**Kick-off: small AC servo motor for belt-driven packaging axes**

Our packaging-machine customers start and stop their axes several times a second. They need an AC servo motor that spends little torque on its own rotor. Plan for 5,000 a year.

**Performance**
- 0.37 kW at 3,000 rpm; 1.27 N m continuous at stall; 4.09 N m peak.
- Rotor inertia at most 3 × 10⁻⁵ kg m². Cogging below 0.03 N m.
- 200 N belt pull at the middle of the shaft end, with 75 N thrust either way. Bearing life 20,000 h at full speed.
- Absolute position over 4,096 turns.

**Fit**
- Machine face: 40 j6 pilot, 2.5 mm high; four M5 screws on a 63 mm circle.
- Shaft end 9 mm in diameter, ending 20 mm ahead of the face; key 3 × 3 × 14, M3 end thread.
- Motors stand side by side at 62 mm pitch, cables lengthwise. Room: 215 mm behind the face with the connector in any position, 110 mm from underside to top. Mass at most 1.8 kg.
- Existing drive: 240 V three-phase, 2.5 A continuous and 8.75 A peak (amplitudes), with a two-wire encoder link at 7 to 12 V.
- Existing single cable: straight M23 plug, four power and two data contacts. It must be able to leave to the front, the rear or either side.

**Environment**
- Dry, dusty, 0 to 40 °C, IP50. The motor is bolted to an aluminium plate of at least 250 × 250 × 6 mm.
- The encoder circuit must be safe to touch: 4 kV proof against the phases.

**Cost and shop**
- Factory cost at most 220 euros, tooling written off over three years.
- We build small motors and assemble them by hand. Nobody should have to wire inside a half-closed motor or sort parts that look alike.
- Customers must be able to change the encoder without pulling the rotor.

**Design reasoning**

Positions are in mm behind the mounting face.

## Design decisions

**1. What the belt and the drive ask for.** 0.37 kW at 314 rad/s is 1.18 N m, so stall torque governs. With bearing centres at 11 and 120, the belt pull at −10 puts 200 × 130/109 = 239 N on the front bearing and 39 N on the rear one.

**2. Spend length, not diameter.** Torque grows with r²L, inertia with r⁴L. I choose a 26 mm rotor with 75 mm of iron in a 26.8 mm bore. Stall shear in the gap is 1.27/(2π × 0.0134² × 0.075) = 15 kPa, and 48 kPa at peak. Taken as solid steel, the rotor has 2.6 × 10⁻⁵ kg m²; shaft ends, inner rings and encoder add about 0.2. A rotor 50 mm long with equal torque needs 31.8 mm diameter and has 1.5 times the inertia, 4.0 × 10⁻⁵, which fails. The brief's length room allows the long one.

**3. Twelve teeth wound in the open.** A closed stator ring has fewer parts, but its slot mouths would be 1.2 mm wide, too tight for a needle carrying 0.5 mm wire. So each tooth is its own pack of 147 sheets, wound alone and then joined by tongue and groove. At 55 turns I estimate 0.51 N m per ampere warm: 2.5 A gives 1.28 N m. In proportion, 54 turns would give 1.25 and miss. The 0.45 mm wire carries 1.77 A rms, or 11 A/mm². That is high, so the winding is potted to carry its heat away.

**4. Cogging cancelled by three identical cores.** Twelve teeth and eight poles cog every 15°. Three 25 mm rows, each turned 5°, oppose one another. Each core has three keyways, so one part serves every row. The 24 loaf magnets are bought unmagnetised and alike, and magnetised on the finished rotor. Nobody sorts poles. Ribs locate the magnets, and adhesive and a 0.15 mm glass band hold them. The running gap is 0.4 mm.

**5. A straight tube and four long bolts.** A die-cast pot with 1° draft would taper 2 mm a side over 112 mm, nearly as much as the 2.2 mm wall behind the corner channels. A 6063 extrusion has no draft and brings its bolt holes with it. M3 bolts, 123 mm long, pull flange, tube and bearing carrier together, so the tube needs no threads. At 0.9 N m each gives about 0.9/(0.2 × 0.003) = 1,500 N. Joint friction then holds 4 × 1,500 × 0.15 × 0.025 = 22.5 N m against 4.09. Eight screw places lie beside the corner channels: four for these bolts, four for the cover.

The 48.08 mm stator is shrunk into a 48 mm bore. With the case at 125 °C, aluminium has outgrown steel by 48 × 12 × 10⁻⁶ × 105 = 0.06 mm, so 0.02 mm of grip remains. The bore's H7 tolerance of 0.025 mm can use that up, so the fit must be tightened before release. A pin backs it up.

**6. One fixed bearing, one floating.** The front 6001 takes thrust both ways. A 608 slides in the carrier against a 40 N wave spring. With pull and up to 53 N of preload, the front load is 0.46 × 239 + 1.52 × 128 = 305 N. At C = 5.1 kN, life is (5,100/305)³ × 10⁶/180,000 = 26,000 h.

The C45 shaft is weakest at its 9 mm end. Belt bending at the step is 200 × 9/71.6 = 25 MPa; peak torsion, on the 7.2 mm circle left under the keyway, is 4,090/73 = 56 MPa. Doubled for the notch, with 36 MPa of bending at the keyway's end, that makes √(72² + 3 × 112²) = 207 MPa, under C45's fatigue strength of about 280.

**7. Heat and insulation.** Folded PET liners close round each coil side, and PA6-GF30 insulators cap the tooth ends. PET limits the winding to about 130 °C. At 4.3 Ω a phase, the copper loses 3 × 1.77² × 4.3 = 40 W cold at stall, and 57 W at that temperature. The case, 0.037 m² at 100 °C, sheds about 22 W to air at 10 W/m²K; the plate must take the rest. A thermistor in the potting reports through the encoder. Its leads and the data pair are triple-insulated, and it leaves through its own grommet, 45° from the phases.

**8. A rear end that unplugs.** Soldered phase leads would mean wiring inside the case. Instead a ring board links the coils, and a rigid header passes through the carrier to meet a keyed plug. The bought encoder sits on a taper behind the rear bearing, outside the closed motor. The cover leaves 4.5 to 5.3 mm round it for leads.

An upright receptacle would send the existing straight plug upward, and a fixed angled one would have to be unscrewed for each new direction. So I buy an angled M23 that turns 325°. Its earth contact stands 1.2 mm ahead and mates first.

## Making

- **Housing:** extruded, sawn; both seats bored in one clamping; painted.
- **Flange, carrier, cover:** A380 die castings with draft and cored pockets; only seats, spigots, grooves, faces and holes are machined. Three years' volume is 15,000 of each, which pays for dies where milling from solid would burden every motor.
- **Bolts:** headed, thread rolled, hardened to class 10.9.
- **Shaft:** turned, milled, seats ground.
- **Cores:** pressed and sintered, bores reamed.
- **Laminations:** progressive die, glued into packs in the die.
- **Insulators:** injection-moulded, the rear ones round their terminal pins.
- **Liners:** die-cut and folded. **Grommet:** moulded silicone. **Board:** etched FR4. **Labels:** die-cut PET.
- **Bought:** bearings, circlips, spring, magnets, encoder, connector, header, plugs, thermistor, O-rings, keys, dowels, terminal pins, earth parts, small screws; also wire, resin, banding tape and balancing putty.

## Assembly and service

1. Cap, line and wind each tooth; fold the liners shut.
2. Join two half rings sideways, close and weld them.
3. Solder board and header, place the thermistor, pot.
4. Key and bond the cores; add magnets and band; magnetise, balance.
5. Press on the bearings, the front one with its flange.
6. Shrink the housing over the stator; fit carrier, then rotor; tighten the bolts crosswise.
7. Fit earth tab and encoder.
8. Plug in the bench-wired cover, close it and store the encoder's zero.

To change the encoder, remove four cover screws, the plugs and the encoder's three screws, then store the zero again. The potted stator is changed together with its housing.

## Check against the brief

- **0.37 kW, 1.27 N m:** to be tested; calculated stall torque is 1.28 N m, almost no margin, and the bearing seals' drag comes off it. More turns must be worked out; the slot has room for 59.
- **4.09 N m peak:** to be tested; 8.75 × 0.51 = 4.46 N m before saturation.
- **Inertia:** met, at most 2.8 of 3 × 10⁻⁵ kg m².
- **Cogging:** to be tested.
- **Shaft loads and life:** met by calculation for fatigue, 26,000 of 20,000 h. Grease life beside a case at 100 °C isn't shown; it must be worked out and the grease specified. A push above the preload shifts the rotor by the bearing's end play, about 0.13 mm; the encoder's spring plate follows.
- **4,096 turns and drive link:** met by the bought encoder.
- **Machine face and shaft end:** met: pilot 40 j6 × 2.5, four 5.8 mm holes on 63, shaft 9 × 20, key 3 × 3 × 14, M3.
- **Pitch:** met, 55 mm wide against 62, with cables lengthwise.
- **Length:** met, 168.5 mm; 193.5 of 215 mm at the connector's worst angle, 14° off straight back.
- **Height:** met, 96 of 110 mm.
- **Mass:** met by estimate, 1.6 of 1.8 kg; to be weighed.
- **Drive voltage:** to be tested; back-EMF at full speed is 0.34 × 314 × √3 = 185 V peak between lines, against about 340 V. The winding's own voltage drop comes on top.
- **Cable directions:** met, all four within the swivel's −115° to 210°. The pin layout has to be checked against the existing plug.
- **Temperature at 40 °C:** to be tested on the plate between neighbours, since 7 mm gaps hinder cooling. PET is the limit.
- **IP50:** to be tested. O-rings close the body joints; at the shaft only the bearing's own seal keeps dust out. If it fails, the empty recess ahead needs a shaft seal.
- **4 kV:** to be tested.
- **Cost:** not costed; parts, labour and tooling must be summed against 220 euros. Extrusion, dies and repeated parts serve it.
- **Hand assembly:** met but for two plugs. Magnets are all alike, and so are cores. The two encoder plugs also look alike, but cannot be swapped: the thermistor's leads run about 15 mm past their grommet, which ends at 131, and the data socket lies 158 − 131 = 27 mm further back. The thermistor's goes in first, before the cover's leads arrive. If an encoder change puts the data plug in its place, the thermistor's is left hanging, in plain sight before the cover closes. This stays open: the two sockets need different keys.
- **Encoder change:** met; the rotor stays in.
- **Known weak spot:** the cover's screw holes leave 1 mm of wall. Spigot and dowel take the shear there. The wall must be checked under clamp load, and smaller screws used if it is too weak; the heads already stand close to the cover's cup, so the screws can't move inward.

design.py (build123d, millimetres) builds the pieces and their assembly, and ends with product, the parts list, where each made piece names the folder of its shop programs. Its other words: bodies: what moves as one, the first standing still; joins: how the copies of a body hold; joints: a tree, each at 0 in the pose drawn; holds_by: the pair that keeps a setting, or hand, or load; flexible: thin and springy; stops: copies that meet at the end of a range; cables: drawn only; order: each copy with the way it comes from, and how far; show: about six seconds of the product at work; stands: false if it is held, hung or bolted down; mounted: what a wall, door or bench holds; in_place: wound, tied or threaded where it sits; yearly: how many are made in a year; spec: the ratings, loads, sizes and flows of such a product; drives: what moves each axis; tools: tool points with their payload. Part 1 of 2:

FILE: design.py
"""Low-inertia AC servo motor: 63 frame, three magnet stacks, 0.37 kW, one connector for power and feedback."""
from functools import cache
from math import asin, atan2, cos, degrees, hypot, radians, sin, sqrt, tan

from build123d import *


# The motor's pieces are drawn with z along the shaft, from the mounting face to the rear, and y up.
UP = (Align.CENTER, Align.CENTER, Align.MIN)
DOWN = (Align.CENTER, Align.CENTER, Align.MAX)
DRAFT, CORE_DRAFT, CAST_R = 1, 2.5, 1  # die castings: outside, on cores, inside corners
LEAD_IN, EDGE_BREAK, FACE_STOCK = 0.5, 0.3, 0.5
M25, M25_CLEAR, M3, M3_CLEAR, M3_HEAD_BORE = 2.5, 2.9, 3, 3.4, 6
PITCH = {M25: 0.45, M3: 0.5}
SOCKET_HEADS, SOCKET_DEPTH = {M25: (4.5, 2), M3: (5.5, 2.5)}, 0.55  # ISO 4762: head, key; depth of the socket in diameters

# Mounting face: bolt circle 63 for M5, pilot 40 j6
FRAME, FRAME_R, FLANGE_T = 55, 4.5, 9
BOLT_CIRCLE, MOUNT_D = 63, 5.8
PILOT_D, PILOT_H, PILOT_RELIEF_W, PILOT_RELIEF_H = 40, 2.5, 1.5, 0.2

# Body
HOUSING_END, CARRIER_END, MOTOR_END = 121, 129.5, 168.5
BODY_W, TOP_W, CHANNEL_R, EDGE_R = 54.8, 34.6, 4.2, 0.6
SIDE_GROOVE, SIDE_GROOVE_R = [(0, 4.2), (1.9, 5.8), (2.8, 10), (0, 12)], 2  # depth, height above the axis
TIE_NEAR, TIE_FAR, TIE_SEAT = 13.5, 23.5, 5
TIE_L, TIE_SHANK_D, TIE_THREAD_L = 123, 2.7, 12  # the flange screws run through the housing into the carrier
TIE_BOLTS = [(-TIE_NEAR, TIE_FAR), (TIE_NEAR, TIE_FAR), (TIE_FAR, -TIE_NEAR), (-TIE_FAR, -TIE_NEAR)]
LUG_NEAR, LUG_FAR, LUG_T = 14.5, 24.6, 5.5
COVER_SCREWS = [(-LUG_FAR, LUG_NEAR), (LUG_FAR, LUG_NEAR), (LUG_NEAR, -LUG_FAR), (-LUG_NEAR, -LUG_FAR)]
COVER_D, COVER_DRAFT, COVER_EDGE_R = 51.4, 0.8, 1.2
PAD_W, PAD_Y, PAD_R, PAD_STOCK = 35.8, 27, 2.5, 0.8
LABEL_L, LABEL_W, LABEL_R, LABEL_T, LABEL_Z = 35.5, 19, 2.5, 0.1, 82.8

# Spigots 48 g6 in seats H7, with grooves for O-rings 45 x 1.5 (ISO 3601)
SEAT_D, SEAT_L, SPIGOT_D, SPIGOT_L, SPIGOT_BORE = 48, 5.5, 47.98, 5, 42.4
ORING_BORE, CORD, GROOVE_W, GROOVE_H, GROOVE_AT = 45, 1.5, 2, 1.15, 2.5
SHOULDER_BORE, LAND_RAMP = 47, 2
COVER_BORE, COVER_CORE_DRAFT, COVER_WALL, LEAD_HOLE_D = 46.8, 1.5, 2.5, 16
PAD_TAP_L, PAD_DRILL_L = 4.8, 5.6

# Dowels ISO 2338 clock the three joints of the body, and the stator in its bore
DOWEL_D, DOWEL_SLIP, DOWEL_AT, DOWEL_OUT, DOWEL_ROOM = 2, 2.1, (9, -24.8), 3.5, 4
FLANGE_DOWEL_L, CARRIER_DOWEL_L, STATOR_PIN_L, STATOR_PIN_Z = 8, 16, 4, 97
FLANGE_DOWEL_DEPTH, TIE_MOUTH_D = FLANGE_DOWEL_L - DOWEL_OUT, 4

# Sealed bearings 6001 and 608 (ISO 15, clearance C3), circlips DIN 472 28 x 1.2 and DIN 471 12 x 1
FRONT_BORE, FRONT_OD, FRONT_W, FRONT_RACE, FRONT_Z = 12, 28, 8, 17.1, 7
REAR_BORE, REAR_OD, REAR_W, REAR_RACE, REAR_Z = 8, 22, 7, 12.5, 116.5
FRONT_BEARING, REAR_BEARING = (FRONT_BORE, FRONT_OD, FRONT_W, FRONT_RACE, 4.8), (REAR_BORE, REAR_OD, REAR_W, REAR_RACE, 4)  # last: the ball
BEARING_SEAL_T, BEARING_SEAL_SUNK = 0.8, 0.3
FRONT_JOURNAL, REAR_JOURNAL = (d + 0.005 for d in (FRONT_BORE, REAR_BORE))  # k5
FRONT_SEAT, REAR_SEAT = FRONT_OD + 0.021, REAR_OD + 0.01  # H7: the front ring is bonded against its shoulder, the rear one slides against its spring
BORE_CLIP_T, BORE_CLIP_GROOVE, SHAFT_CLIP_T, SHAFT_CLIP_GROOVE, CLIP_PLAY = 1.2, 29.4, 1, 11.5, 0.1
FLANGE_END, FLANGE_BORE, FLANGE_HUB_D, FLANGE_FLOOR, FLANGE_RIBS, RIB_T, POCKET_R, CORNER_CORE_D = 17, 24, 33.4, 3.5, 6, 2, 2, 3.8
CARRIER_BORE, CARRIER_HUB_D, CARRIER_FLOOR, CARRIER_RIBS = 14, 28, 125, 6
WAVE_OD, WAVE_BORE, WAVE_T, WAVE_TURNS = 21.6, 16.6, 0.3, 4
WAVE_ROOM, WAVE_OVER = 3.5, 0.3  # the spring preloads both bearings; the fixed one takes the thrust both ways

# Shaft end 9 x 20 with key DIN 6885 B 3 x 3 x 14 and M3 end thread
SHAFT_D, SHAFT_OUT, SHAFT_STEP, SHAFT_CHAMFER, SHAFT_FILLET = 9, 20, -1, 0.7, 0.5
KEY_W, KEY_L, KEY_ANGLE = 3, 14, 138
KEYWAY_W, KEYWAY_DEPTH, KEYWAY_L = KEY_W - 0.02, 1.8, 16.5  # P9
END_TAP_L, END_DRILL_L, CENTRE_D = 9, 11, 4.4
COLLAR_D, CORE_SEAT_D, NECK_D, SHAFT_END = 16, 12.97, 11, 131  # the cores slide on and are bonded
TAPER_D, TAPER_SMALL_D, TAPER_L, TAPER_ROOM, TAPER_TAP_L, TAPER_DRILL_L = 6.5, 5, 4.5, 5.5, 7, 9  # encoder taper 1 : 3

# Rotor: 8 poles in three rows, staggered against cogging
POLES, ROWS, ROW_L, SKEW = 8, 3, 25, 5
CORE_AF, CORE_BORE, MAGNET_W, MAGNET_OD, BAND_T = 20, 13, 7.8, 25.7, 0.15
POLE_PITCH, POLE_RIB_W, POLE_RIB_R, MAGNET_PLAY = 360 / POLES, 0.9, 11.3, 0.05
CORE_KEY_W, CORE_KEY_L, CORE_KEY_SUNK, HUB_KEYWAY_W, HUB_KEYWAY_TOP = 2, 20, 1.2, 2.04, CORE_BORE / 2 + 1  # keys DIN 6885 A 2 x 2 x 20
CORE_KEYWAY_W = CORE_KEY_W - 0.02  # P9
ROW_TURNS = [(3 * POLE_PITCH + SKEW) * (k - 1) for k in range(ROWS)]  # each core has a keyway for each row, which sets the stagger

# Stator: 12 tooth coils of 55 turns, four in series a phase, in star; 0.51 N m an ampere when warm, 4.3 ohms a phase
TEETH, STACK_Z, STACK_L, SHEET_T, SHEET_COAT_T = 12, 26, ROWS * ROW_L, 0.5, 0.005
SHEETS, STACK_END, TOOTH_PITCH = round(STACK_L / (SHEET_T + 2 * SHEET_COAT_T)), STACK_Z + STACK_L, 360 / TEETH
STATOR_OD, STATOR_BORE = 48.08, 26.8  # the shrink fit is still 0.02 tight with the case at 125 C
TOOTH_W, TIP_W, TIP_X, YOKE_X, SLOT_R, PIN_GROOVE_X = 3.8, 5.8, 14.2, 21.3, 0.3, 23.35
TONGUE_AT, TONGUE_R, TONGUE_PLAY, WELD_NOTCH_R = 22.85, 0.45, 0.03, 0.4
PEG_X, PEG_H, PEG_W, PEG_HOLE_W, PEG_R, TIP_LEG_H = 22, 1.5, 1.34, 1.3, 0.3, 1.5
LINER_T, LINER_R, LINER_OUT, LINER_LAP, LINER_PLAY = 0.15, 0.15, 2.5, 2, 0.02  # OUT: past each end of the stack; LAP: of its two edges
LINER_L, SADDLE_R, CHEEK_DRAFT, SADDLE_WALL = STACK_L + 2 * LINER_OUT, 1.2, 0.5, 1.1
SADDLE_H = LINER_OUT + SADDLE_R
CHEEK_BORE, CHEEK_OD, INNER_CHEEK_H, OUTER_CHEEK_H, OUTER_CHEEK_W = 27, 46.4, 5.5, 7.1, 10.6
POST_X, POST_SIZE, WRAP_H, GUIDE_D, GUIDE_H = 22.3, (1.6, 2.4), 1.6, 1.45, 3.4  # the board's seat, and its guide, which is higher than the pins
TERMINAL_X, TERMINAL_Y, TERMINAL_D, TERMINAL_L, TERMINAL_SUNK, TERMINAL_WAIST_D = 22.1, 2.2, 0.8, 7, 3, 0.6
COIL_X, WIRE_D, COIL_OHMS, PEAK_AMPS = (14.4, 21.1), 0.45, 1.07, 8.75  # the slot has room for 59 turns of the thickest grade 2 wire, 0.513
BOARD_Z, BOARD_T, BOARD_OD, BOARD_BORE, BOARD_NOTCH_W, BOARD_HOLE_D = STACK_END + OUTER_CHEEK_H + WRAP_H, 1.6, 47, 27.6, 1.6, 1.1
POTTING_Z, POTTING_END, POTTING_OD, POTTING_REAR_OD = 17.5, 113.5, 46.7, 47.9  # 0.8 of resin at least between copper and housing
SENSOR_D, SENSOR_L, SENSOR_R, SENSOR_ANGLE = 2.4, 8.2, 16.2, 255

# The phases leave the stator in a rigid header, through a window in the carrier
HEADER_ANGLE, HEADER_X, HEADER_T, HEADER_PITCH, HEADER_END, WINDOW_PLAY = 210, 19.6, 2.6, 3.5, 139, 0.25
HEADER_TAIL_X, HEADER_FOOT_T, SILO_D, SILO_L, POWER_PLUG_L, LATCH_T, LATCH_L, LATCH_BARB = (17.5, 15.5, 17.5), 1.6, 1.8, 4, 7, 0.5, 3.3, 0.35
GROMMET_R, GROMMET_HOLE_D, GROMMET_SQUEEZE, GROMMET_BARB, GROMMET_NOSE = 17.3, 5.2, 0.4, 0.2, 1.2

# Leads
POWER_LEAD_D, DATA_LEAD_D, LANE_R, POWER_BEND_R, DATA_BEND_R = 1.5, 1, 20, 5, 3.3
POWER_RISERS = [(-4.5, 2.9), (-2.2, 1), (2.2, -0.9), (4.5, -2.8)]  # earth, U, V, W: place in the swivel's bore
DATA_RISERS = [(-0.6, 6.1), (0.6, 4.8)]

# Encoder, 36 frame
ENCODER_D, ENCODER_L, ENCODER_HUB_D, ENCODER_SEAT = 36, 27, 10, 150
SPRING_PLATE_Z, SPRING_PLATE_T, SPRING_PLATE_PITCH, SPRING_BOSS_D = CARRIER_END + SPIGOT_L, 0.25, 41, 6
ENCODER_BEARING = (15, 138, 146)  # diameter, from z, to z
SPRING_TAP_L, SPRING_DRILL_L = 5.6, 7
ENCODER_Z = SPRING_PLATE_Z + SPRING_PLATE_T
DATA_PLUG_Z, SENSOR_PLUG_Z, PLUG_SIZE, PLUG_SUNK, PLUG_PITCH = 158, 143, (3, 4.2, 3.4), 4, 1.25
EARTH_R, EARTH_ANGLE, EARTH_WASHER_T = 16, 285, 0.4
TAB_W, TAB_T, TAB_X, TAB_H, RECEPTACLE_SIZE, RECEPTACLE_GRIP = 4.8, 0.8, 3.9, 12.5, (2.6, 6.2, 12), 6.4  # DIN 46244

# Connector: M23 x 1 quick-lock receptacle, drawn with z up and the mouth toward -y
SWIVEL_Z, SWIVEL_RANGE, STOP_LUG = 151.5, (-115, 210), 15  # 325 degrees
FOOT_W, FOOT_T, FOOT_R, FOOT_PITCH = 28, 4, 2.7, 22.6
BASE_H, ELBOW_D, MOUTH_H = 12, 25, 27.2
GUSSET_FOOT, GUSSET_TOP, GUSSET_H, GUSSET_STEP = 17, 7.5, 9.8, 0.9
SHELL_D, SHELL_FRONT, SHELL_BACK, SHELL_BACK_W, HEEL = 25.6, -21.2, 15.4, 17, 8.5
CREST_W, CREST_CROWN, CRESTS = 11, 1, [(SHELL_FRONT, 12.4, 42), (SHELL_BACK + 1, 13.5, 20)]  # y, height, angle of the crease
DISH_R, DISH_Y, DISH_DEPTH, FLAT_Y, FLAT_L, EAR_W, SCOOP_R = 6.5, -1.2, 0.3, -8.5, 5.5, 8, 3.4
SEAM = [(-8, -9.6), (2, -4.8), (7.5, 5)]  # parting of elbow and cap: y, height above the mouth's axis
CAP_SCREW_Y, CAP_SCREW_TOP, CAP_SCREW_L, CAP_SCREW_HEAD, CAP_SCREW_HEAD_H = 11.4, 13.9, 15, 5.5, 2
BARREL_L, BARREL_D, BARREL_BORE, BARREL_ROOT, THREAD_D, THREAD_AT, THREAD_TURNS = 19.5, 21.2, 19.6, 4, 23, 6, 8
THREAD_GAPS, THREAD_GAP_W = (48, 132, 270), 5
INSERT_BORE, INSERT_DEPTH, CONTACT_L, CONTACT_SUNK, CRIMP_STEP = 18, 8, 21, 1.5, 0.6
EARTH_AHEAD, EARTH_SPRING_Z, EARTH_SPRING_W, EARTH_SPRING_T = 1.2, -16.5, 3, 0.25  # earth makes first, and bonds the shell
INSERT_KEYS = [(25, 2), (75, 4), (150, 2), (215, 4), (325, 4)]  # angle, width
POWER_PIN_D, POWER_PINS = 2, [(-5.8, -0.3), (-3, 5), (3, 5), (5.8, -0.3)]  # earth, U, V, W
DATA_PIN_D, DATA_PINS, EMPTY_CAVITIES = 1, [(0, -7), (3.1, -5.8)], [(0, 0), (0, -3.5), (-3.1, -5.8)]
SWIVEL_D, SWIVEL_BORE, SWIVEL_L, SWIVEL_PLAY, SWIVEL_SEAL_AT, SWIVEL_BEAD = 20, 15.4, 8.5, 0.06, 3, 1.5
FOOT_SEAL_BORE, SWIVEL_SEAL_BORE = 22, 17


def polar(r, angle):
    return r * cos(radians(angle)), r * sin(radians(angle))


def turned(points):
    """The half section (r, z) of a round piece."""
    with BuildSketch(Plane.XZ) as section:
        Polygon(*points, align=None)
    return section.sketch


def ring(outside, bore, z0, z1):
    with BuildPart() as tube:
        with BuildSketch(Plane.XY.offset(z0)):
            Circle(outside / 2)
            if bore:
                Circle(bore / 2, mode=Mode.SUBTRACT)
        extrude(amount=z1 - z0)
    return tube.part


def bore(d, mouth, floor, lead=LEAD_IN):
    """What a bore with a lead-in chamfer takes away."""
    inward = lead if floor > mouth else -lead
    with BuildPart() as room:
        revolve(turned([(0, mouth), (d / 2 + lead, mouth), (d / 2, mouth + inward), (d / 2, floor), (0, floor)]), Axis.Z)
    return room.part


def tapped(d, tap_l, drill_l):
    """A blind tapped hole from z = 0 downward, with the point of its 140 degree drill."""
    r = (d - PITCH[d]) / 2
    with BuildPart() as room:
        revolve(turned([(0, 0), (d / 2, 0), (d / 2, -tap_l), (r, -tap_l), (r, -drill_l), (0, -drill_l - r * tan(radians(20)))]), Axis.Z)
    return room.part


def dowel_hole(d, depth):
    """A blind hole from z = 0 downward, with its lead-in and the drill's point."""
    r = d / 2
    with BuildPart() as room:
        revolve(turned([(0, 0), (r + EDGE_BREAK, 0), (r, -EDGE_BREAK), (r, -depth), (0, -depth - r * tan(radians(31)))]), Axis.Z)
    return room.part


def drafted(outline, z0, z1, angle=DRAFT, end_r=0):
    """A prism that has the outline at z0 and narrows toward z1, where its edge may be rounded."""
    with BuildPart() as prism:
        with BuildSketch(Plane.XY.offset(z0)):
            add(outline)
        extrude(amount=z1 - z0, dir=(0, 0, 1))
        walls = prism.faces().filter_by(Plane.XY, reverse=True)
        draft(walls, Plane((0, 0, z0), z_dir=(0, 0, z1 - z0)), angle)
        if end_r:
            fillet(prism.faces().sort_by(Axis.Z)[-1 if z1 > z0 else 0].edges(), end_r)
    return prism.part


def spigot(root, end):
    """A centring spigot with its O-ring groove and lead-in."""
    way, r = (1 if end > root else -1), SPIGOT_D / 2
    near, far = (root + way * (GROOVE_AT + side * GROOVE_W / 2) for side in (-1, 1))
    floor = SEAT_D / 2 - GROOVE_H
    with BuildPart() as part:
        revolve(turned([(0, root), (r, root), (r, near), (floor, near), (floor, far), (r, far),
                        (r, end - way * LEAD_IN), (r - LEAD_IN, end), (0, end)]), Axis.Z)
    return part.part


def cored_pockets(hub_d, ribs, first, mouth, floor):
    """The rooms between the ribs of an end shield, the first of them about that angle."""
    with BuildSketch() as outline:
        Circle(SPIGOT_BORE / 2)
        Circle(hub_d / 2, mode=Mode.SUBTRACT)
        for side in (-1, 1):
            inward = polar(1, side * (180 / ribs - 90))
            split(bisect_by=Plane((0, 0, 0), z_dir=(*inward, 0)).offset(RIB_T / 2))
        fillet(outline.vertices(), POCKET_R)
    pocket = drafted(outline.sketch, mouth, floor, CORE_DRAFT, CAST_R)
    with BuildPart() as pockets:
        with PolarLocations(0, ribs, first):
            add(pocket)
    return pockets.part


@cache
def body_outline():
    """Flat top and bottom, three ribs a side, and a channel behind each mounting hole."""
    half, top = BODY_W / 2, TOP_W / 2
    quarter = [(half - depth, y, SIDE_GROOVE_R if depth else EDGE_R) for depth, y in SIDE_GROOVE]
    quarter += [(half, top, EDGE_R), (top, top, CHANNEL_R), (top, half, EDGE_R)]
    upper = quarter + [(-x, y, r) for x, y, r in reversed(quarter)]
    corners = upper + [(-x, -y, r) for x, y, r in upper]  # underside
    with BuildSketch() as outline:
        Polygon(*[(x, y) for x, y, _ in corners], align=None)
        for radius in (EDGE_R, SIDE_GROOVE_R, CHANNEL_R):
            fillet([v for v in outline.vertices() if any(r == radius and abs(v.X - x) + abs(v.Y - y) < 0.001 for x, y, r in corners)], radius)
    return outline.sketch


MOUNT_HOLES = [polar(BOLT_CIRCLE / 2, 45 + 90 * k) for k in range(4)]
SPRING_SCREWS = [(side * SPRING_PLATE_PITCH / 2, 0) for side in (-1, 1)]
FOOT_SCREWS = [(i * FOOT_PITCH / 2, k * FOOT_PITCH / 2) for i, k in ((-1, -1), (1, -1), (1, 1), (-1, 1))]
TERMINALS = [(TERMINAL_X, side * TERMINAL_Y) for side in (1, -1)]  # start and finish of a coil
TERMINAL_SEATS = [Pos(x, y, OUTER_CHEEK_H - TERMINAL_SUNK) for x, y in TERMINALS]
HEADER_POLES = [HEADER_PITCH * side for side in (1, 0, -1)]  # U, V, W
HEADER_TAILS = list(zip(HEADER_TAIL_X, HEADER_POLES))
SENSOR_AT, GROMMET_AT, EARTH_AT = polar(SENSOR_R, SENSOR_ANGLE), polar(GROMMET_R, SENSOR_ANGLE), polar(EARTH_R, EARTH_ANGLE)
ROW_MIDDLES = [STACK_Z + ROW_L * (k + 0.5) for k in range(ROWS)]
FLIPS = [Rot(0, 0, 0), Rot(180, 0, 0)]
STATOR_PIN_PLACE = Pos(0, -BODY_W / 2, STATOR_PIN_Z) * Rot(-90, 0, 0)


# ---------------------------------------------------------------- body
def flange_outline():
    with BuildSketch() as outline:
        RectangleRounded(FRAME, FRAME, FRAME_R)
    return outline.sketch


def flange_pockets():
    """The back is cored between the ribs, and beside each corner where there is no bolt."""
    with BuildSketch() as corner:
        Circle(CORNER_CORE_D / 2)
    core = drafted(corner.sketch, FLANGE_T + FACE_STOCK + CAST_R, FLANGE_FLOOR, CORE_DRAFT, CAST_R)
    with BuildPart() as pockets:
        add(cored_pockets(FLANGE_HUB_D, FLANGE_RIBS, 180 / FLANGE_RIBS, FLANGE_END + FACE_STOCK, FLANGE_FLOOR))
        with Locations(*[(x, -y) for x, y in TIE_BOLTS]):
            add(core)
    return pockets.part


def make_front_flange():
    with BuildPart() as flange:
        add(drafted(flange_outline(), 0, FLANGE_T))
        Cylinder(PILOT_D / 2, PILOT_H, align=DOWN)
        chamfer(flange.edges().group_by(Axis.Z)[0], LEAD_IN)
        add(ring(PILOT_D + 2 * PILOT_RELIEF_W, PILOT_D, 0, PILOT_RELIEF_H), mode=Mode.SUBTRACT)
        add(spigot(FLANGE_T, FLANGE_END))
        # One bore is the empty seal recess and the seat of the fixed bearing
        add(bore(FRONT_SEAT, -PILOT_H, FRONT_Z + FRONT_W), mode=Mode.SUBTRACT)
        Hole(FLANGE_BORE / 2)
        add(ring(BORE_CLIP_GROOVE, 0, FRONT_Z - BORE_CLIP_T - CLIP_PLAY, FRONT_Z), mode=Mode.SUBTRACT)
        add(flange_pockets(), mode=Mode.SUBTRACT)
        with Locations(*MOUNT_HOLES):
            Hole(MOUNT_D / 2)
        with Locations(*TIE_BOLTS):
            Hole(M3_CLEAR / 2)
            Cylinder(M3_HEAD_BORE / 2, TIE_SEAT, align=UP, mode=Mode.SUBTRACT)
        add(Pos(*DOWEL_AT, FLANGE_T) * dowel_hole(DOWEL_D, FLANGE_DOWEL_DEPTH), mode=Mode.SUBTRACT)
    return flange.part


def make_housing():
    with BuildPart() as housing:
        with BuildSketch(Plane.XY.offset(FLANGE_T)):
            add(body_outline())
            Circle(SHOULDER_BORE / 2, mode=Mode.SUBTRACT)
            with Locations(*TIE_BOLTS):
                Circle(M3_CLEAR / 2, mode=Mode.SUBTRACT)
        extrude(amount=HOUSING_END - FLANGE_T)
        # The land between the two seats stops the stator
        add(bore(SEAT_D, FLANGE_T, POTTING_Z), mode=Mode.SUBTRACT)
        with Locations((0, 0, POTTING_Z)):
            Cone(SEAT_D / 2, SHOULDER_BORE / 2, LAND_RAMP, align=UP, mode=Mode.SUBTRACT)
        add(bore(SEAT_D, HOUSING_END, STACK_Z), mode=Mode.SUBTRACT)
        for z, flip in zip((HOUSING_END, FLANGE_T), FLIPS):
            add(Pos(*DOWEL_AT, z) * flip * dowel_hole(DOWEL_SLIP, DOWEL_ROOM), mode=Mode.SUBTRACT)
        add(STATOR_PIN_PLACE * bore(DOWEL_D, 0, STATOR_PIN_L, EDGE_BREAK), mode=Mode.SUBTRACT)
    return housing.part


def header_outline(play=0):
    with BuildSketch() as outline:
        with Locations((HEADER_X, 0)):
            SlotCenterToCenter(2 * HEADER_PITCH, HEADER_T + 2 * play, rotation=90)
    return outline.sketch


def header_window(end):
    """The header's way through the carrier, which widens from the floor of the pockets toward that end."""
    return Rot(0, 0, HEADER_ANGLE) * drafted(header_outline(WINDOW_PLAY), CARRIER_FLOOR, end, -2)


def carrier_rooms():
    """What the die leaves open: pockets in front, ways for header and grommet, and a recess behind with two bosses for the encoder's spring plate."""
    front, back = HOUSING_END - SPIGOT_L - FACE_STOCK, SPRING_PLATE_Z + FACE_STOCK
    with BuildSketch() as recess:
        Circle(SPIGOT_BORE / 2)
        with Locations(*SPRING_SCREWS):
            Circle(SPRING_BOSS_D / 2, mode=Mode.SUBTRACT)
        fillet(recess.vertices().filter_by(lambda v: abs(v.Y) > 1), 2 * CAST_R)
    with BuildSketch() as grommet_hole:
        with Locations(GROMMET_AT):
            Circle(GROMMET_HOLE_D / 2)
    with BuildPart() as rooms:
        add(cored_pockets(CARRIER_HUB_D, CARRIER_RIBS, HEADER_ANGLE, front, CARRIER_FLOOR))
        add([header_window(front), header_window(back)])
        add(drafted(grommet_hole.sketch, CARRIER_FLOOR - CAST_R, CARRIER_END + CAST_R, CORE_DRAFT))
        add(drafted(recess.sketch, back, CARRIER_END, CORE_DRAFT, CAST_R))
    return rooms.part


def make_bearing_carrier():
    front = HOUSING_END - SPIGOT_L
    with BuildPart() as carrier:
        add(drafted(body_outline(), HOUSING_END, CARRIER_END))
        add(spigot(HOUSING_END, front))
        add(spigot(CARRIER_END, SPRING_PLATE_Z))
        add(carrier_rooms(), mode=Mode.SUBTRACT)
        add(bore(REAR_SEAT, front, REAR_Z + REAR_W + WAVE_ROOM), mode=Mode.SUBTRACT)
        add(ring(CARRIER_BORE, 0, front, SPRING_PLATE_Z), mode=Mode.SUBTRACT)
        with Locations(*[(x, y, HOUSING_END) for x, y in (*TIE_BOLTS, *COVER_SCREWS, EARTH_AT)]):
            Cylinder(M3 / 2, CARRIER_END - HOUSING_END, align=UP, mode=Mode.SUBTRACT)
        with Locations(*[(x, y, HOUSING_END) for x, y in TIE_BOLTS]):
            Cone(TIE_MOUTH_D / 2, 0, TIE_MOUTH_D / 2, align=UP, mode=Mode.SUBTRACT)
        add(Pos(*DOWEL_AT) * bore(DOWEL_D, CARRIER_END, HOUSING_END, EDGE_BREAK), mode=Mode.SUBTRACT)
        hole = tapped(M25, SPRING_TAP_L, SPRING_DRILL_L)
        with Locations(*[(x, y, SPRING_PLATE_Z) for x, y in SPRING_SCREWS]):
            add(hole, mode=Mode.SUBTRACT)
    return carrier.part


def make_lead_grommet():
    """A soft plug that the carrier squeezes onto the thermistor's leads; its taper holds it one way and its barb the other."""
    with BuildSketch() as outline:
        Circle((GROMMET_HOLE_D + GROMMET_SQUEEZE) / 2)
    with BuildPart() as grommet:
        add(drafted(outline.sketch, CARRIER_FLOOR, CARRIER_END, CORE_DRAFT))
        with BuildSketch(Plane.XY.offset(CARRIER_END)):
            add(outline.sketch)
            offset(amount=GROMMET_BARB - (CARRIER_END - CARRIER_FLOOR) * tan(radians(CORE_DRAFT)))
        extrude(amount=GROMMET_NOSE, taper=25)
        with BuildSketch():
            SlotCenterToCenter(PLUG_PITCH, DATA_LEAD_D, rotation=90)
        extrude(amount=MOTOR_END, mode=Mode.SUBTRACT)
    return grommet.part


def cover_casting():
    """The rear cover as it leaves the die: a cup with the connector's pad, and lugs that continue the ribs."""
    joint = CARRIER_END - FACE_STOCK
    with BuildSketch() as outside:
        Rectangle(PAD_W, PAD_Y + PAD_STOCK, align=(Align.CENTER, Align.MIN))
        fillet(outside.vertices().group_by(Axis.Y)[-1], PAD_R)
        Circle(COVER_D / 2)
        fillet(outside.vertices().filter_by(lambda v: 1 < v.Y < PAD_Y - PAD_R), PAD_R)
    with BuildSketch() as lugs:
        add(body_outline())
        split(bisect_by=Plane.XZ.offset(PAD_R - PAD_Y))
    with BuildSketch() as inside:
        Circle(COVER_BORE / 2)
    with BuildPart() as casting:
        add(drafted(outside.sketch, joint, MOTOR_END, COVER_DRAFT, COVER_EDGE_R))
        add(drafted(lugs.sketch, joint, CARRIER_END + LUG_T))
        add(drafted(inside.sketch, joint, MOTOR_END - COVER_WALL, COVER_CORE_DRAFT, CAST_R), mode=Mode.SUBTRACT)
    return casting.part


def make_rear_cover():
    pad = Plane((0, PAD_Y, SWIVEL_Z), (1, 0, 0), (0, 1, 0))
    with BuildPart() as cover:
        add(cover_casting())
        split(bisect_by=Plane.XY.offset(CARRIER_END))
        split(bisect_by=pad, keep=Keep.BOTTOM)
        add(bore(SEAT_D, CARRIER_END, CARRIER_END + SEAT_L), mode=Mode.SUBTRACT)
        with Locations(*COVER_SCREWS):
            Hole(M3_CLEAR / 2, MOTOR_END)
        add(Pos(*DOWEL_AT, CARRIER_END) * FLIPS[1] * dowel_hole(DOWEL_SLIP, DOWEL_ROOM), mode=Mode.SUBTRACT)
        hole = tapped(M25, PAD_TAP_L, PAD_DRILL_L)
        with Locations(pad):
            Cylinder(LEAD_HOLE_D / 2, PAD_Y, align=DOWN, mode=Mode.SUBTRACT)
            with Locations(*FOOT_SCREWS):
                add(hole, mode=Mode.SUBTRACT)
    return cover.part


def make_label():
    with BuildPart() as label:
        with BuildSketch():
            RectangleRounded(LABEL_W, LABEL_L, LABEL_R)
        extrude(amount=LABEL_T)
    return label.part


# ---------------------------------------------------------------- rotor
def make_shaft():
    steps = [(SHAFT_D, SHAFT_STEP), (FRONT_JOURNAL, FRONT_Z + FRONT_W), (COLLAR_D, STACK_Z),
             (CORE_SEAT_D, STACK_END + LEAD_IN), (NECK_D, REAR_Z), (REAR_JOURNAL, SHAFT_END)]

    def rim(d, z):
        return shaft.edges().filter_by(GeomType.CIRCLE).filter_by(lambda e: abs(e.radius - d / 2) + abs(e.arc_center.Z - z) < 0.001)

    with BuildPart() as shaft:
        start = -SHAFT_OUT
        for d, end in steps:
            add(ring(d, 0, start, end))
            start = end
        chamfer(rim(SHAFT_D, -SHAFT_OUT), SHAFT_CHAMFER)
        fillet(rim(SHAFT_D, SHAFT_STEP), SHAFT_FILLET)
        chamfer(rim(FRONT_JOURNAL, SHAFT_STEP), EDGE_BREAK)
        for d, end in steps[3:]:
            chamfer(rim(d, end), EDGE_BREAK)
        add(ring(COLLAR_D, SHAFT_CLIP_GROOVE, FRONT_Z - SHAFT_CLIP_T - CLIP_PLAY, FRONT_Z), mode=Mode.SUBTRACT)
        # Keyway, open at the front
        with BuildSketch(Plane.YZ.offset(SHAFT_D / 2 - KEYWAY_DEPTH)):
            with Locations((0, -SHAFT_OUT)):
                SlotOverall(2 * KEYWAY_L, KEYWAY_W, rotation=90)
        extrude(amount=KEY_W, mode=Mode.SUBTRACT)
        # A pocket for the key of each core
        with BuildSketch(Plane.YZ.offset(CORE_SEAT_D / 2 - CORE_KEY_SUNK)):
            with Locations(*[(0, z) for z in ROW_MIDDLES]):
                SlotOverall(CORE_KEY_L, CORE_KEYWAY_W, rotation=90)
        extrude(amount=CORE_KEY_W, mode=Mode.SUBTRACT)
        add(Pos(0, 0, -SHAFT_OUT) * Rot(180, 0, 0) * tapped(M3, END_TAP_L, END_DRILL_L), mode=Mode.SUBTRACT)
        with Locations((0, 0, -SHAFT_OUT)):
            Cone(CENTRE_D / 2, 0, CENTRE_D / 2 / tan(radians(30)), align=UP, mode=Mode.SUBTRACT)
        # Taper seat and thread for the encoder
        with Locations((0, 0, SHAFT_END)):
            Cone(TAPER_SMALL_D / 2, TAPER_D / 2, TAPER_L, align=DOWN, mode=Mode.SUBTRACT)
            Cylinder(TAPER_SMALL_D / 2, TAPER_ROOM, align=DOWN, mode=Mode.SUBTRACT)
        add(Pos(0, 0, SHAFT_END - TAPER_ROOM) * tapped(M3, TAPER_TAP_L, TAPER_DRILL_L), mode=Mode.SUBTRACT)
    return shaft.part


def core_keyways():
    with BuildSketch() as keyways:
        with Locations(*[Rot(0, 0, -turn) for turn in ROW_TURNS]):
            Rectangle(HUB_KEYWAY_TOP, HUB_KEYWAY_W, align=(Align.MIN, Align.CENTER))
    return keyways.sketch


def make_rotor_core():
    """An octagon with a rib on each corner, between which the magnets find their place."""
    with BuildPart() as core:
        with BuildSketch():
            RegularPolygon(CORE_AF / 2, POLES, major_radius=False, rotation=POLE_PITCH / 2)
            with PolarLocations(POLE_RIB_R - 1, POLES, POLE_PITCH / 2):
                RectangleRounded(2, POLE_RIB_W, 0.2)
            add(core_keyways(), mode=Mode.SUBTRACT)
        extrude(amount=ROW_L)
        add(bore(CORE_BORE, 0, ROW_L), mode=Mode.SUBTRACT)
        add(bore(CORE_BORE, ROW_L, 0), mode=Mode.SUBTRACT)
    return core.part


def make_core_key():
    with BuildPart() as key:
        with BuildSketch(Plane.YZ):
            SlotOverall(CORE_KEY_L, CORE_KEY_W, rotation=90)
        extrude(amount=CORE_KEY_W)
    return key.part


def make_magnet():
    """A loaf whose lower edges are bevelled to the core's ribs."""
    with BuildPart() as magnet:
        with BuildSketch():
            Circle(MAGNET_OD / 2)
            with Locations((CORE_AF / 2, 0)):
                Rectangle(CORE_AF, MAGNET_W, align=(Align.MIN, Align.CENTER), mode=Mode.INTERSECT)
            with PolarLocations(POLE_RIB_R, POLES, POLE_PITCH / 2):
                Rectangle(4, POLE_RIB_W + 2 * MAGNET_PLAY, mode=Mode.SUBTRACT)
        extrude(amount=ROW_L)
    return magnet.part


def make_rotor_band():
    return ring(MAGNET_OD + 2 * BAND_T, MAGNET_OD, 0, STACK_L)


def make_balance_putty():
    with BuildPart() as dab:
        with BuildSketch():
            with Locations((CORE_AF / 2 + 0.5, 0)):
                SlotOverall(5.5, 3.5, rotation=90)
        extrude(amount=1.2)
        fillet(dab.edges().group_by(Axis.Z)[-1], 1)
    return dab.part


def make_key():
    with BuildPart() as key:
        Box(KEY_W, KEY_W, KEY_L, align=(Align.MIN, Align.CENTER, Align.MIN))
        chamfer(key.edges(), 0.2)
    return key.part


# ---------------------------------------------------------------- stator
def make_stator_lamination():
    """One sheet of a segment, about +x: tooth, tip and yoke, with a tongue on one seam, a groove on the other, notches for the welds and one for the stator pin."""
    half = TOOTH_PITCH / 2
    side = [(STATOR_BORE / 4, TIP_W / 2), (TIP_X, TIP_W / 2), (TIP_X, TOOTH_W / 2), (YOKE_X, TOOTH_W / 2),
            (YOKE_X, YOKE_X * tan(radians(half))), polar(STATOR_OD, half)]
    with BuildPart() as lamination:
        with BuildSketch() as outline:
            Polygon(*[(x, -y) for x, y in side], *reversed(side), align=None)
            fillet(outline.vertices().filter_by(lambda v: abs(v.Y) < TIP_W / 2 - SLOT_R), SLOT_R)
            Circle(STATOR_OD / 2, mode=Mode.INTERSECT)
            Circle(STATOR_BORE / 2, mode=Mode.SUBTRACT)
            with Locations(polar(TONGUE_AT, half)):
                Circle(TONGUE_R)
            with Locations(polar(TONGUE_AT, -half)):
                Circle(TONGUE_R + TONGUE_PLAY, mode=Mode.SUBTRACT)
            with Locations(polar(STATOR_OD / 2, half), polar(STATOR_OD / 2, -half)):
                Circle(WELD_NOTCH_R, mode=Mode.SUBTRACT)
            with Locations((PEG_X, 0)):
                RectangleRounded(PEG_HOLE_W, PEG_HOLE_W, PEG_R, mode=Mode.SUBTRACT)
            with Locations((PIN_GROOVE_X, 0)):
                RectangleRounded(DOWEL_SLIP, DOWEL_SLIP, PEG_R, align=(Align.MIN, Align.CENTER), mode=Mode.SUBTRACT)
        extrude(amount=SHEET_T)
    return lamination.part


def seam_y(x, gap):
    """The line that runs at that gap from the plane between two segments."""
    half = radians(TOOTH_PITCH / 2)
    return x * tan(half) - gap / cos(half)


def saddle_room():
    with BuildSketch() as outline:
        with Locations(((TIP_X + YOKE_X) / 2, 0)):
            SlotOverall(YOKE_X - TIP_X - SADDLE_WALL, TOOTH_W - 2 * SADDLE_WALL)
    return drafted(outline.sketch, 0, SADDLE_H - SADDLE_WALL, DRAFT, EDGE_BREAK)


@cache
def make_end_insulator():
    """A saddle for the wire between two cheeks, which back the liners' ends. Two legs straddle the tooth's tip, and a peg grips in the yoke.
    The gate lies on the peg's end, so that its vestige stands free in the stack's hole."""
    with BuildSketch() as inner:
        Polygon(*[(x, side * seam_y(x, 0.05)) for x, side in ((TIP_X / 2, -1), (TIP_X, -1), (TIP_X, 1), (TIP_X / 2, 1))], align=None)
        Circle(CHEEK_BORE / 2, mode=Mode.SUBTRACT)
    with BuildSketch() as legs:
        add(inner.sketch)
        Rectangle(CHEEK_OD, TIP_W, mode=Mode.SUBTRACT)
    with BuildSketch() as outer:
        with Locations((YOKE_X, 0)):
            Rectangle(YOKE_X, OUTER_CHEEK_W, align=(Align.MIN, Align.CENTER))
        Circle(CHEEK_OD / 2, mode=Mode.INTERSECT)
        fillet(outer.vertices().filter_by(lambda v: abs(v.Y) > 1), EDGE_BREAK)
    with BuildSketch() as peg:
        with Locations((PEG_X, 0)):
            RectangleRounded(PEG_W, PEG_W, PEG_R)
    with BuildPart() as insulator:
        with BuildSketch(Plane.YZ.offset(TIP_X - EDGE_BREAK)) as saddle:
            Trapezoid(TOOTH_W, SADDLE_H, 90 - CHEEK_DRAFT, align=(Align.CENTER, Align.MIN))
            fillet(saddle.vertices().group_by(Axis.Y)[-1], SADDLE_R)
        extrude(amount=YOKE_X - TIP_X + 2 * EDGE_BREAK)
        add(drafted(inner.sketch, 0, INNER_CHEEK_H, CHEEK_DRAFT))
        add(drafted(outer.sketch, 0, OUTER_CHEEK_H, CHEEK_DRAFT))
        add([drafted(leg, 0, -TIP_LEG_H) for leg in legs.faces()])
        add(drafted(peg.sketch, 0, -PEG_H, CHEEK_DRAFT, 0.2))
        add(saddle_room(), mode=Mode.SUBTRACT)
    return insulator.part


@cache
def make_terminal_insulator():
    """The insulator of the rear end: its outer cheek is moulded round two terminal pins, and between them seats and guides the board."""
    with BuildSketch() as post:
        with Locations((POST_X, 0)):
            RectangleRounded(POST_SIZE[0] - 0.1, POST_SIZE[1], EDGE_BREAK)
    with BuildSketch() as guide:
        with Locations((POST_X, 0)):
            Circle(GUIDE_D / 2)
    top = OUTER_CHEEK_H + WRAP_H
    with BuildPart() as insulator:
        add(make_end_insulator())
        add(drafted(post.sketch, OUTER_CHEEK_H, top, CHEEK_DRAFT))
        add(drafted(guide.sketch, top, top + GUIDE_H, DRAFT, LEAD_IN))
        add([seat * make_terminal_pin() for seat in TERMINAL_SEATS], mode=Mode.SUBTRACT)
    return insulator.part


def make_terminal_pin():
    """Its waist anchors it in the moulding."""
    with BuildPart() as pin:
        Cylinder(TERMINAL_D / 2, TERMINAL_L, align=UP)
        chamfer(pin.edges().filter_by(GeomType.CIRCLE), TERMINAL_D / 4)
        add(ring(2 * TERMINAL_D, TERMINAL_WAIST_D, TERMINAL_SUNK / 3, 2 * TERMINAL_SUNK / 3), mode=Mode.SUBTRACT)
    return pin.part


def liner_path():
    """The middle of the film: it lines tip, tooth and yoke, and its two edges lap over the coil, toward the next phase."""
    tip, yoke, flank = TIP_X + LINER_T / 2, YOKE_X - LINER_T / 2, (TOOTH_W + LINER_T) / 2
    over, under = LINER_PLAY + LINER_T / 2, 2 * LINER_PLAY + 1.5 * LINER_T
    lap, edge = COIL_X[0] + LINER_LAP, COIL_X[0]
    return [(lap, seam_y(lap, under)), (tip, seam_y(tip, under)), (tip, flank), (yoke, flank), (yoke, seam_y(yoke, over)), (edge, seam_y(edge, over))]


def make_slot_liner():
    with BuildPart() as liner:
        with BuildSketch():
            with BuildLine():
                FilletPolyline(*liner_path(), radius=LINER_R + LINER_T / 2)
            trace(line_width=LINER_T)
        extrude(amount=LINER_L / 2, both=True)
    return liner.part


@cache
def coil_bulk():
    """The outside of a coil. Start and finish rise at the outer cheek and are wrapped round their pins."""
    top = STACK_L / 2 + OUTER_CHEEK_H
    with BuildPart() as bulk:
        for x in COIL_X:
            half = seam_y(x, 2 * (LINER_T + LINER_PLAY))
            build = half - TOOTH_W / 2 - LINER_T
            with BuildSketch(Plane.YZ.offset(x)):
                RectangleRounded(2 * half, STACK_L + 2 * (SADDLE_H + build), SADDLE_R + build)
        loft(ruled=True)
        with Locations(*[(x, y, top) for x, y in TERMINALS]):
            Cylinder(TERMINAL_D / 2 + WIRE_D, 3 * WIRE_D, align=UP)
            with Locations((-TERMINAL_D / 2 - 1.4 * WIRE_D, 0, WIRE_D)):
                Cylinder(WIRE_D / 2, 4 * WIRE_D, align=DOWN)
    return bulk.part


def make_coil():
    # The 55 turns are one body
    with BuildPart() as coil:
        add(coil_bulk())
        with BuildSketch(Plane.YZ):
            RectangleRounded(TOOTH_W + 2 * LINER_T, STACK_L + 2 * SADDLE_H, SADDLE_R)
        extrude(amount=YOKE_X, mode=Mode.SUBTRACT)
        with Locations(*TERMINALS):
            Hole(TERMINAL_D / 2, STACK_L)
    return coil.part


TOOTH_PLACES = [Rot(0, 0, TOOTH_PITCH * k) for k in range(TEETH)]
COIL_PLACES = [tooth * Pos(0, 0, STACK_Z + STACK_L / 2) for tooth in TOOTH_PLACES]
REAR_PLACES, FRONT_PLACES = ([coil * flip * Pos(0, 0, STACK_L / 2) for coil in COIL_PLACES] for flip in FLIPS)
LINER_PLACES = [coil * flip for coil in COIL_PLACES for flip in FLIPS]
TERMINAL_PLACES = [end * seat for end in REAR_PLACES for seat in TERMINAL_SEATS]
SENSOR_PLACE, HEADER_PLACE = Pos(*SENSOR_AT, POTTING_END), Rot(0, 0, HEADER_ANGLE)
TERMINAL_PADS = [tuple(place.position)[:2] for place in TERMINAL_PLACES]
HEADER_PADS = [tuple((HEADER_PLACE * Pos(tail)).position)[:2] for tail in HEADER_TAILS]


@cache
def board_outline():
    """A ring, notched for the insulators' guides and for the thermistor."""
    with BuildSketch() as outline:
        Circle(BOARD_OD / 2)
        Circle(BOARD_BORE / 2, mode=Mode.SUBTRACT)
        with PolarLocations(POST_X + 1, TEETH):
            SlotCenterToCenter(2, BOARD_NOTCH_W, mode=Mode.SUBTRACT)
        with PolarLocations(SENSOR_R - 2, 1, SENSOR_ANGLE):
            SlotCenterToCenter(4, SENSOR_D + 0.2, mode=Mode.SUBTRACT)
    return outline.sketch


def make_connection_board():
    with BuildPart() as board:
        extrude(board_outline(), BOARD_T)
        with Locations(*TERMINAL_PADS, *HEADER_PADS):
            Hole(BOARD_HOLE_D / 2)
    return board.part


def make_thermistor():
    with BuildPart() as bead:
        Cylinder(SENSOR_D / 2, SENSOR_L, align=DOWN)
        fillet(bead.edges().group_by(Axis.Z)[0], 0.45 * SENSOR_D)
    return bead.part


def silo_outline(play):
    """A sleeve for each pole; the web between two of them is the key."""
    with BuildSketch() as outline:
        with Locations(*[(HEADER_X, y) for y in HEADER_POLES]):
            Circle(SILO_D / 2 + play)
        with Locations((HEADER_X, HEADER_PITCH / 2)):
            Rectangle(SILO_D / 3 + 2 * play, HEADER_PITCH)
    return outline.sketch


LATCH_CATCHES = [(HEADER_X + HEADER_T / 2, side * HEADER_PITCH / 2, HEADER_END - LATCH_L + 1.2) for side in (-1, 1)]


@cache
def make_power_header():
    foot, inside = BOARD_Z + BOARD_T, min(HEADER_TAIL_X) - 1
    with BuildPart() as header:
        extrude(Pos(0, 0, foot) * header_outline(), HEADER_END - foot)
        chamfer(header.edges().group_by(Axis.Z)[-1], 0.2)
        with Locations((inside, 0, foot)):
            Box(HEADER_X - inside, 2 * HEADER_PITCH + HEADER_T, HEADER_FOOT_T, align=(Align.MIN, Align.CENTER, Align.MIN))
        with Locations(*[(x, y, foot) for x, y in HEADER_TAILS]):
            Cylinder(BOARD_HOLE_D / 2 - 0.1, BOARD_T + 0.8, align=DOWN)
        extrude(Pos(0, 0, HEADER_END) * silo_outline(0.03), -SILO_L, mode=Mode.SUBTRACT)
        with Locations(*[(HEADER_X, y, HEADER_END - SILO_L) for y in HEADER_POLES]):
            Cylinder(TERMINAL_D / 2, SILO_L - LEAD_IN, align=UP)
        with Locations(*LATCH_CATCHES):
            with Locations((0, 0, 0.05)):
                Box(2 * LATCH_BARB + 0.1, 1.2, 1.4, align=DOWN, mode=Mode.SUBTRACT)
    return header.part

def make_power_plug():
    back, face, gap = HEADER_END + POWER_PLUG_L, HEADER_X + HEADER_T / 2, 0.15
    with BuildPart() as plug:
        extrude(Pos(0, 0, HEADER_END) * header_outline(), POWER_PLUG_L)
        extrude(Pos(0, 0, HEADER_END) * silo_outline(0), 0.2 - SILO_L)
        # The latch springs from the back and hooks into the header
        with Locations((face, 0, back)):
            Box(gap, HEADER_PITCH + 1, 1.5, align=(Align.MIN, Align.CENTER, Align.MAX))
        with Locations((face + gap, 0, back)):
            Box(LATCH_T, HEADER_PITCH + 1, POWER_PLUG_L + LATCH_L, align=(Align.MIN, Align.CENTER, Align.MAX))
        for x, y, z in LATCH_CATCHES:
            with BuildSketch(Plane.XZ.offset(-y)):
                Polygon((x + gap, z), (x - LATCH_BARB, z), (x + gap, HEADER_END - LATCH_L), align=None)
            extrude(amount=0.5, both=True)
        with Locations(*[(HEADER_X, y, HEADER_END) for y in HEADER_POLES]):
            Cylinder(TERMINAL_D / 2, SILO_L, align=DOWN, mode=Mode.SUBTRACT)
            with Locations((0, 0, POWER_PLUG_L)):
                Cylinder(POWER_LEAD_D / 2, 3, align=DOWN, mode=Mode.SUBTRACT)
    return plug.part


def make_potting():
    """Resin, cast under vacuum round the coil ends and the board and into the slots' mouths; a mandrel keeps the bore free."""
    with BuildPart() as resin:
        add(ring(POTTING_OD, STATOR_BORE, POTTING_Z, STACK_Z))
        add(ring(POTTING_REAR_OD, STATOR_BORE, STACK_END, POTTING_END))
        with BuildSketch(Plane.XY.offset(STACK_Z)):
            Circle(YOKE_X)
            Circle(STATOR_BORE / 2, mode=Mode.SUBTRACT)
            with PolarLocations(TIP_X, TEETH):
                Rectangle(4, TIP_W, mode=Mode.SUBTRACT)
        extrude(amount=STACK_L)
        with BuildSketch(Plane.XY.offset(STACK_Z - LINER_OUT)):
            RegularPolygon(YOKE_X, TEETH, major_radius=False, rotation=TOOTH_PITCH / 2)
            RegularPolygon(TIP_X, TEETH, major_radius=False, rotation=TOOTH_PITCH / 2, mode=Mode.SUBTRACT)
        extrude(amount=LINER_L, mode=Mode.SUBTRACT)
        add([place * coil_bulk() for place in COIL_PLACES], mode=Mode.SUBTRACT)
        add([place * make_end_insulator() for place in FRONT_PLACES], mode=Mode.SUBTRACT)
        add([place * make_terminal_insulator() for place in REAR_PLACES], mode=Mode.SUBTRACT)
        with Locations(*TERMINAL_PLACES):
            Cylinder(TERMINAL_D / 2, TERMINAL_L, align=UP, mode=Mode.SUBTRACT)
        extrude(Pos(0, 0, BOARD_Z) * board_outline(), BOARD_T, mode=Mode.SUBTRACT)
        add([SENSOR_PLACE * make_thermistor(), HEADER_PLACE * make_power_header()], mode=Mode.SUBTRACT)
    return resin.part


# ---------------------------------------------------------------- bearings, clips, seals and screws
def make_bearing_inner(inside, outside, width, race, ball):
    with BuildPart() as inner:
        add(ring(race, inside, 0, width))
        chamfer(inner.edges().filter_by(GeomType.CIRCLE).group_by(SortBy.RADIUS)[0], EDGE_BREAK)
        with Locations((0, 0, width / 2)):
            Torus((inside + outside) / 4, ball / 2 + 0.02, mode=Mode.SUBTRACT)
    return inner.part


def make_bearing_outer(inside, outside, width, race, ball):
    # The outer ring with its two sunk seals; balls and cage are one ring
    land = inside + outside - race
    with BuildPart() as outer:
        add(ring(outside, land, 0, width))
        chamfer(outer.edges().filter_by(GeomType.CIRCLE).group_by(SortBy.RADIUS)[-1], EDGE_BREAK)
        for z in (BEARING_SEAL_SUNK, width - BEARING_SEAL_SUNK - BEARING_SEAL_T):
            add(ring(land, race + 0.1, z, z + BEARING_SEAL_T))
        with Locations((0, 0, width / 2)):
            Torus((inside + outside) / 4, ball / 2)
    return outer.part


def make_circlip(groove_d, free_d, eye_d, thickness):
    """A circlip seated on groove_d, with its two eyes on the side of free_d."""
    eye_r = (free_d + (free_d - groove_d) / 6) / 2
    with BuildPart() as clip:
        with BuildSketch():
            Circle(max(groove_d, free_d) / 2)
            Circle(min(groove_d, free_d) / 2, mode=Mode.SUBTRACT)
            eyes = [(side * (eye_d / 2 + 1), -sqrt(eye_r ** 2 - (eye_d / 2 + 1) ** 2)) for side in (-1, 1)]
            Rectangle(eye_d + 2, groove_d, align=(Align.CENTER, Align.MAX), mode=Mode.SUBTRACT)
            with Locations(*eyes):
                Circle(eye_d / 2)
                Circle(eye_d / 4, mode=Mode.SUBTRACT)
        extrude(amount=-thickness)
    return clip.part


def make_wave_washer():
    rise, radius, sections = (WAVE_ROOM + WAVE_OVER) / WAVE_TURNS, (WAVE_OD + WAVE_BORE) / 4, 12
    swing = (rise - WAVE_T) / 2 - 0.01
    with BuildPart() as wave:
        for k in range(sections + 1):
            angle = 120 * k / sections
            with BuildSketch(Plane((*polar(radius, angle), swing * sin(radians(3 * angle))), (*polar(1, angle), 0), (*polar(1, angle - 90), 0))):
                Rectangle((WAVE_OD - WAVE_BORE) / 2, WAVE_T)
        loft()
    with BuildPart() as washer:
        for turn in range(WAVE_TURNS):
            with Locations((0, 0, rise * (turn - (WAVE_TURNS - 1) / 2))):
                with PolarLocations(0, 3, 60 * turn):
                    add(wave.part)
        for turn in range(1, WAVE_TURNS):
            with Locations((*polar(radius, 60 * turn - 30), rise * (turn - WAVE_TURNS / 2))):
                Box(1, 1, WAVE_T)
    return washer.part


def make_dowel(length):
    """ISO 2338."""
    with BuildPart() as pin:
        Cylinder(DOWEL_D / 2, length, align=UP)
        chamfer(pin.edges().filter_by(GeomType.CIRCLE), DOWEL_D / 10)
    return pin.part


def make_o_ring(inside):
    with BuildPart() as seal:
        Torus((inside + CORD) / 2, CORD / 2)
    return seal.part


def make_socket_screw(d, length):
    """ISO 4762."""
    head_d, socket = SOCKET_HEADS[d]
    with BuildPart() as screw:
        Cylinder(head_d / 2, d, align=UP)
        Cylinder(d / 2, length, align=DOWN)
        chamfer(screw.edges().group_by(Axis.Z)[-1], d / 10)
        chamfer(screw.edges().group_by(Axis.Z)[0], 0.12 * d)
        with BuildSketch(Plane.XY.offset(d)):
            RegularPolygon(socket / 2, 6, major_radius=False)
        extrude(amount=-SOCKET_DEPTH * d, mode=Mode.SUBTRACT)
    return screw.part


def make_flange_screw():
    """A through bolt: the shank keeps the size of the wire on which the thread is rolled."""
    with BuildPart() as bolt:
        add(make_socket_screw(M3, TIE_L))
        add(ring(M3_CLEAR, TIE_SHANK_D, TIE_THREAD_L - TIE_L, 0), mode=Mode.SUBTRACT)
    return bolt.part


def make_earth_washer():
    """DIN 6797 A 3.2."""
    with BuildPart() as washer:
        add(ring(6, 3.2, 0, EARTH_WASHER_T))
        with PolarLocations(3, 8):
            Box(1.4, 1, 1, mode=Mode.SUBTRACT)
    return washer.part


def make_earth_lug():
    """An angled tab, which stands up beside the encoder."""
    with BuildPart() as lug:
        with BuildSketch(Plane.XZ):
            with BuildLine():
                FilletPolyline((0, TAB_T / 2), (TAB_X, TAB_T / 2), (TAB_X, TAB_H), radius=TAB_T)
            trace(line_width=TAB_T)
        extrude(amount=TAB_W / 2, both=True)
        chamfer(lug.edges().group_by(Axis.Z)[-1].filter_by(Axis.X), LEAD_IN)
        Cylinder(M3, TAB_T, align=UP)
        Hole(1.6)
    return lug.part


def make_earth_receptacle():
    with BuildPart() as sleeve:
        with BuildSketch():
            RectangleRounded(*RECEPTACLE_SIZE[:2], 0.8)
        extrude(amount=RECEPTACLE_SIZE[2])
        Box(TAB_T, TAB_W, RECEPTACLE_GRIP, align=UP, mode=Mode.SUBTRACT)
        with Locations((0, 0, RECEPTACLE_SIZE[2])):
            Cylinder(POWER_LEAD_D / 2, 4, align=DOWN, mode=Mode.SUBTRACT)
    return sleeve.part


# ---------------------------------------------------------------- encoder
def make_encoder_body():
    """The can with its spring plate, which stops it turning but lets it follow the shaft."""
    with BuildPart() as body:
        add(ring(ENCODER_D, ENCODER_HUB_D + 0.1, ENCODER_Z, ENCODER_Z + ENCODER_L))
        chamfer(body.edges().group_by(Axis.Z)[-1], 1)
        add(ring(ENCODER_D, 2 * ENCODER_HUB_D, ENCODER_Z, ENCODER_Z + 1), mode=Mode.SUBTRACT)
        add(ring(ENCODER_BEARING[0] + 0.1, 0, ENCODER_BEARING[1] - 0.05, ENCODER_BEARING[2] + 0.05), mode=Mode.SUBTRACT)
        with BuildSketch(Plane.XY.offset(SPRING_PLATE_Z)):
            Circle(ENCODER_D / 2 - 1)
            SlotCenterToCenter(SPRING_PLATE_PITCH, 4.8)
            Circle(ENCODER_D / 2 - 4, mode=Mode.SUBTRACT)
            Rectangle(6, ENCODER_D - 5)
            Circle(ENCODER_HUB_D)
            Circle(ENCODER_HUB_D / 2 + 1, mode=Mode.SUBTRACT)
            with Locations(*SPRING_SCREWS):
                Circle(M25_CLEAR / 2, mode=Mode.SUBTRACT)
        extrude(amount=SPRING_PLATE_T)
        for socket in PLUG_PLACES:
            extrude(socket * plug_outline(0.05), -PLUG_SUNK, mode=Mode.SUBTRACT)
            with Locations(socket * Pos(-PLUG_SIZE[0] / 2, 0, -PLUG_SUNK / 2 + 0.05)):
                Box(1, 2.4, 1.4, align=DOWN, mode=Mode.SUBTRACT)  # catch for the plug's latch
    return body.part


def make_encoder_shaft():
    d, z0, z1 = ENCODER_BEARING
    with BuildPart() as shaft:
        revolve(turned([(1.6, SHAFT_END - TAPER_L), (TAPER_SMALL_D / 2, SHAFT_END - TAPER_L), (TAPER_D / 2, SHAFT_END),
                        (TAPER_D / 2, SHAFT_END + 2), (ENCODER_HUB_D / 2, SHAFT_END + 2), (ENCODER_HUB_D / 2, ENCODER_SEAT), (1.6, ENCODER_SEAT)]), Axis.Z)
        add(ring(d, ENCODER_HUB_D, z0, z1))
    return shaft.part


PLUG_PLACES = [Rot(0, 0, angle) * Location(Plane((ENCODER_D / 2, 0, z), across, (1, 0, 0)))
               for angle, z, across in ((HEADER_ANGLE, DATA_PLUG_Z, (0, 1, 0)), (SENSOR_ANGLE, SENSOR_PLUG_Z, (0, 0, -1)))]
PLUG_POLES = [side * PLUG_PITCH / 2 for side in (1, -1)]


def plug_outline(play):
    with BuildSketch() as outline:
        Rectangle(PLUG_SIZE[0] + play, PLUG_SIZE[2] + play)
        with Locations((PLUG_SIZE[0] / 2, PLUG_POLES[0])):
            Rectangle(0.8 + play, 0.8 + play)  # key
    return outline.sketch


def make_encoder_plug():
    with BuildPart() as plug:
        extrude(Pos(0, 0, -PLUG_SUNK) * plug_outline(0), PLUG_SIZE[1])
        with BuildSketch(Plane.XZ):
            with Locations((-PLUG_SIZE[0] / 2, -PLUG_SUNK / 2)):
                Polygon((0, 0), (-0.35, 0), (0, -1.2), align=None)  # latch
        extrude(amount=1, both=True)
        with Locations((0.6 - PLUG_SIZE[0] / 2, 0, 0.5 - PLUG_SUNK)):
            Box(0.4, PLUG_SIZE[2], PLUG_SIZE[1], align=UP, mode=Mode.SUBTRACT)
        with Locations(*[(0, y, -1) for y in PLUG_POLES]):
            Cylinder(DATA_LEAD_D / 2, PLUG_SIZE[1], align=UP, mode=Mode.SUBTRACT)
    return plug.part


# ---------------------------------------------------------------- connector
def swivel_sector(first, last, grow):
    """The stop lug on the elbow, or the track for it in the base."""
    with BuildPart() as sector:
        revolve(Rot(0, 0, first) * turned([(SWIVEL_D / 2 - 1, 0), (SWIVEL_D / 2 + 1.4 + grow, 0),
                                           (SWIVEL_D / 2 + 1.4 + grow, -1.2 - grow), (SWIVEL_D / 2 - 1, -1.2 - grow)]), Axis.Z, last - first)
    return sector.part
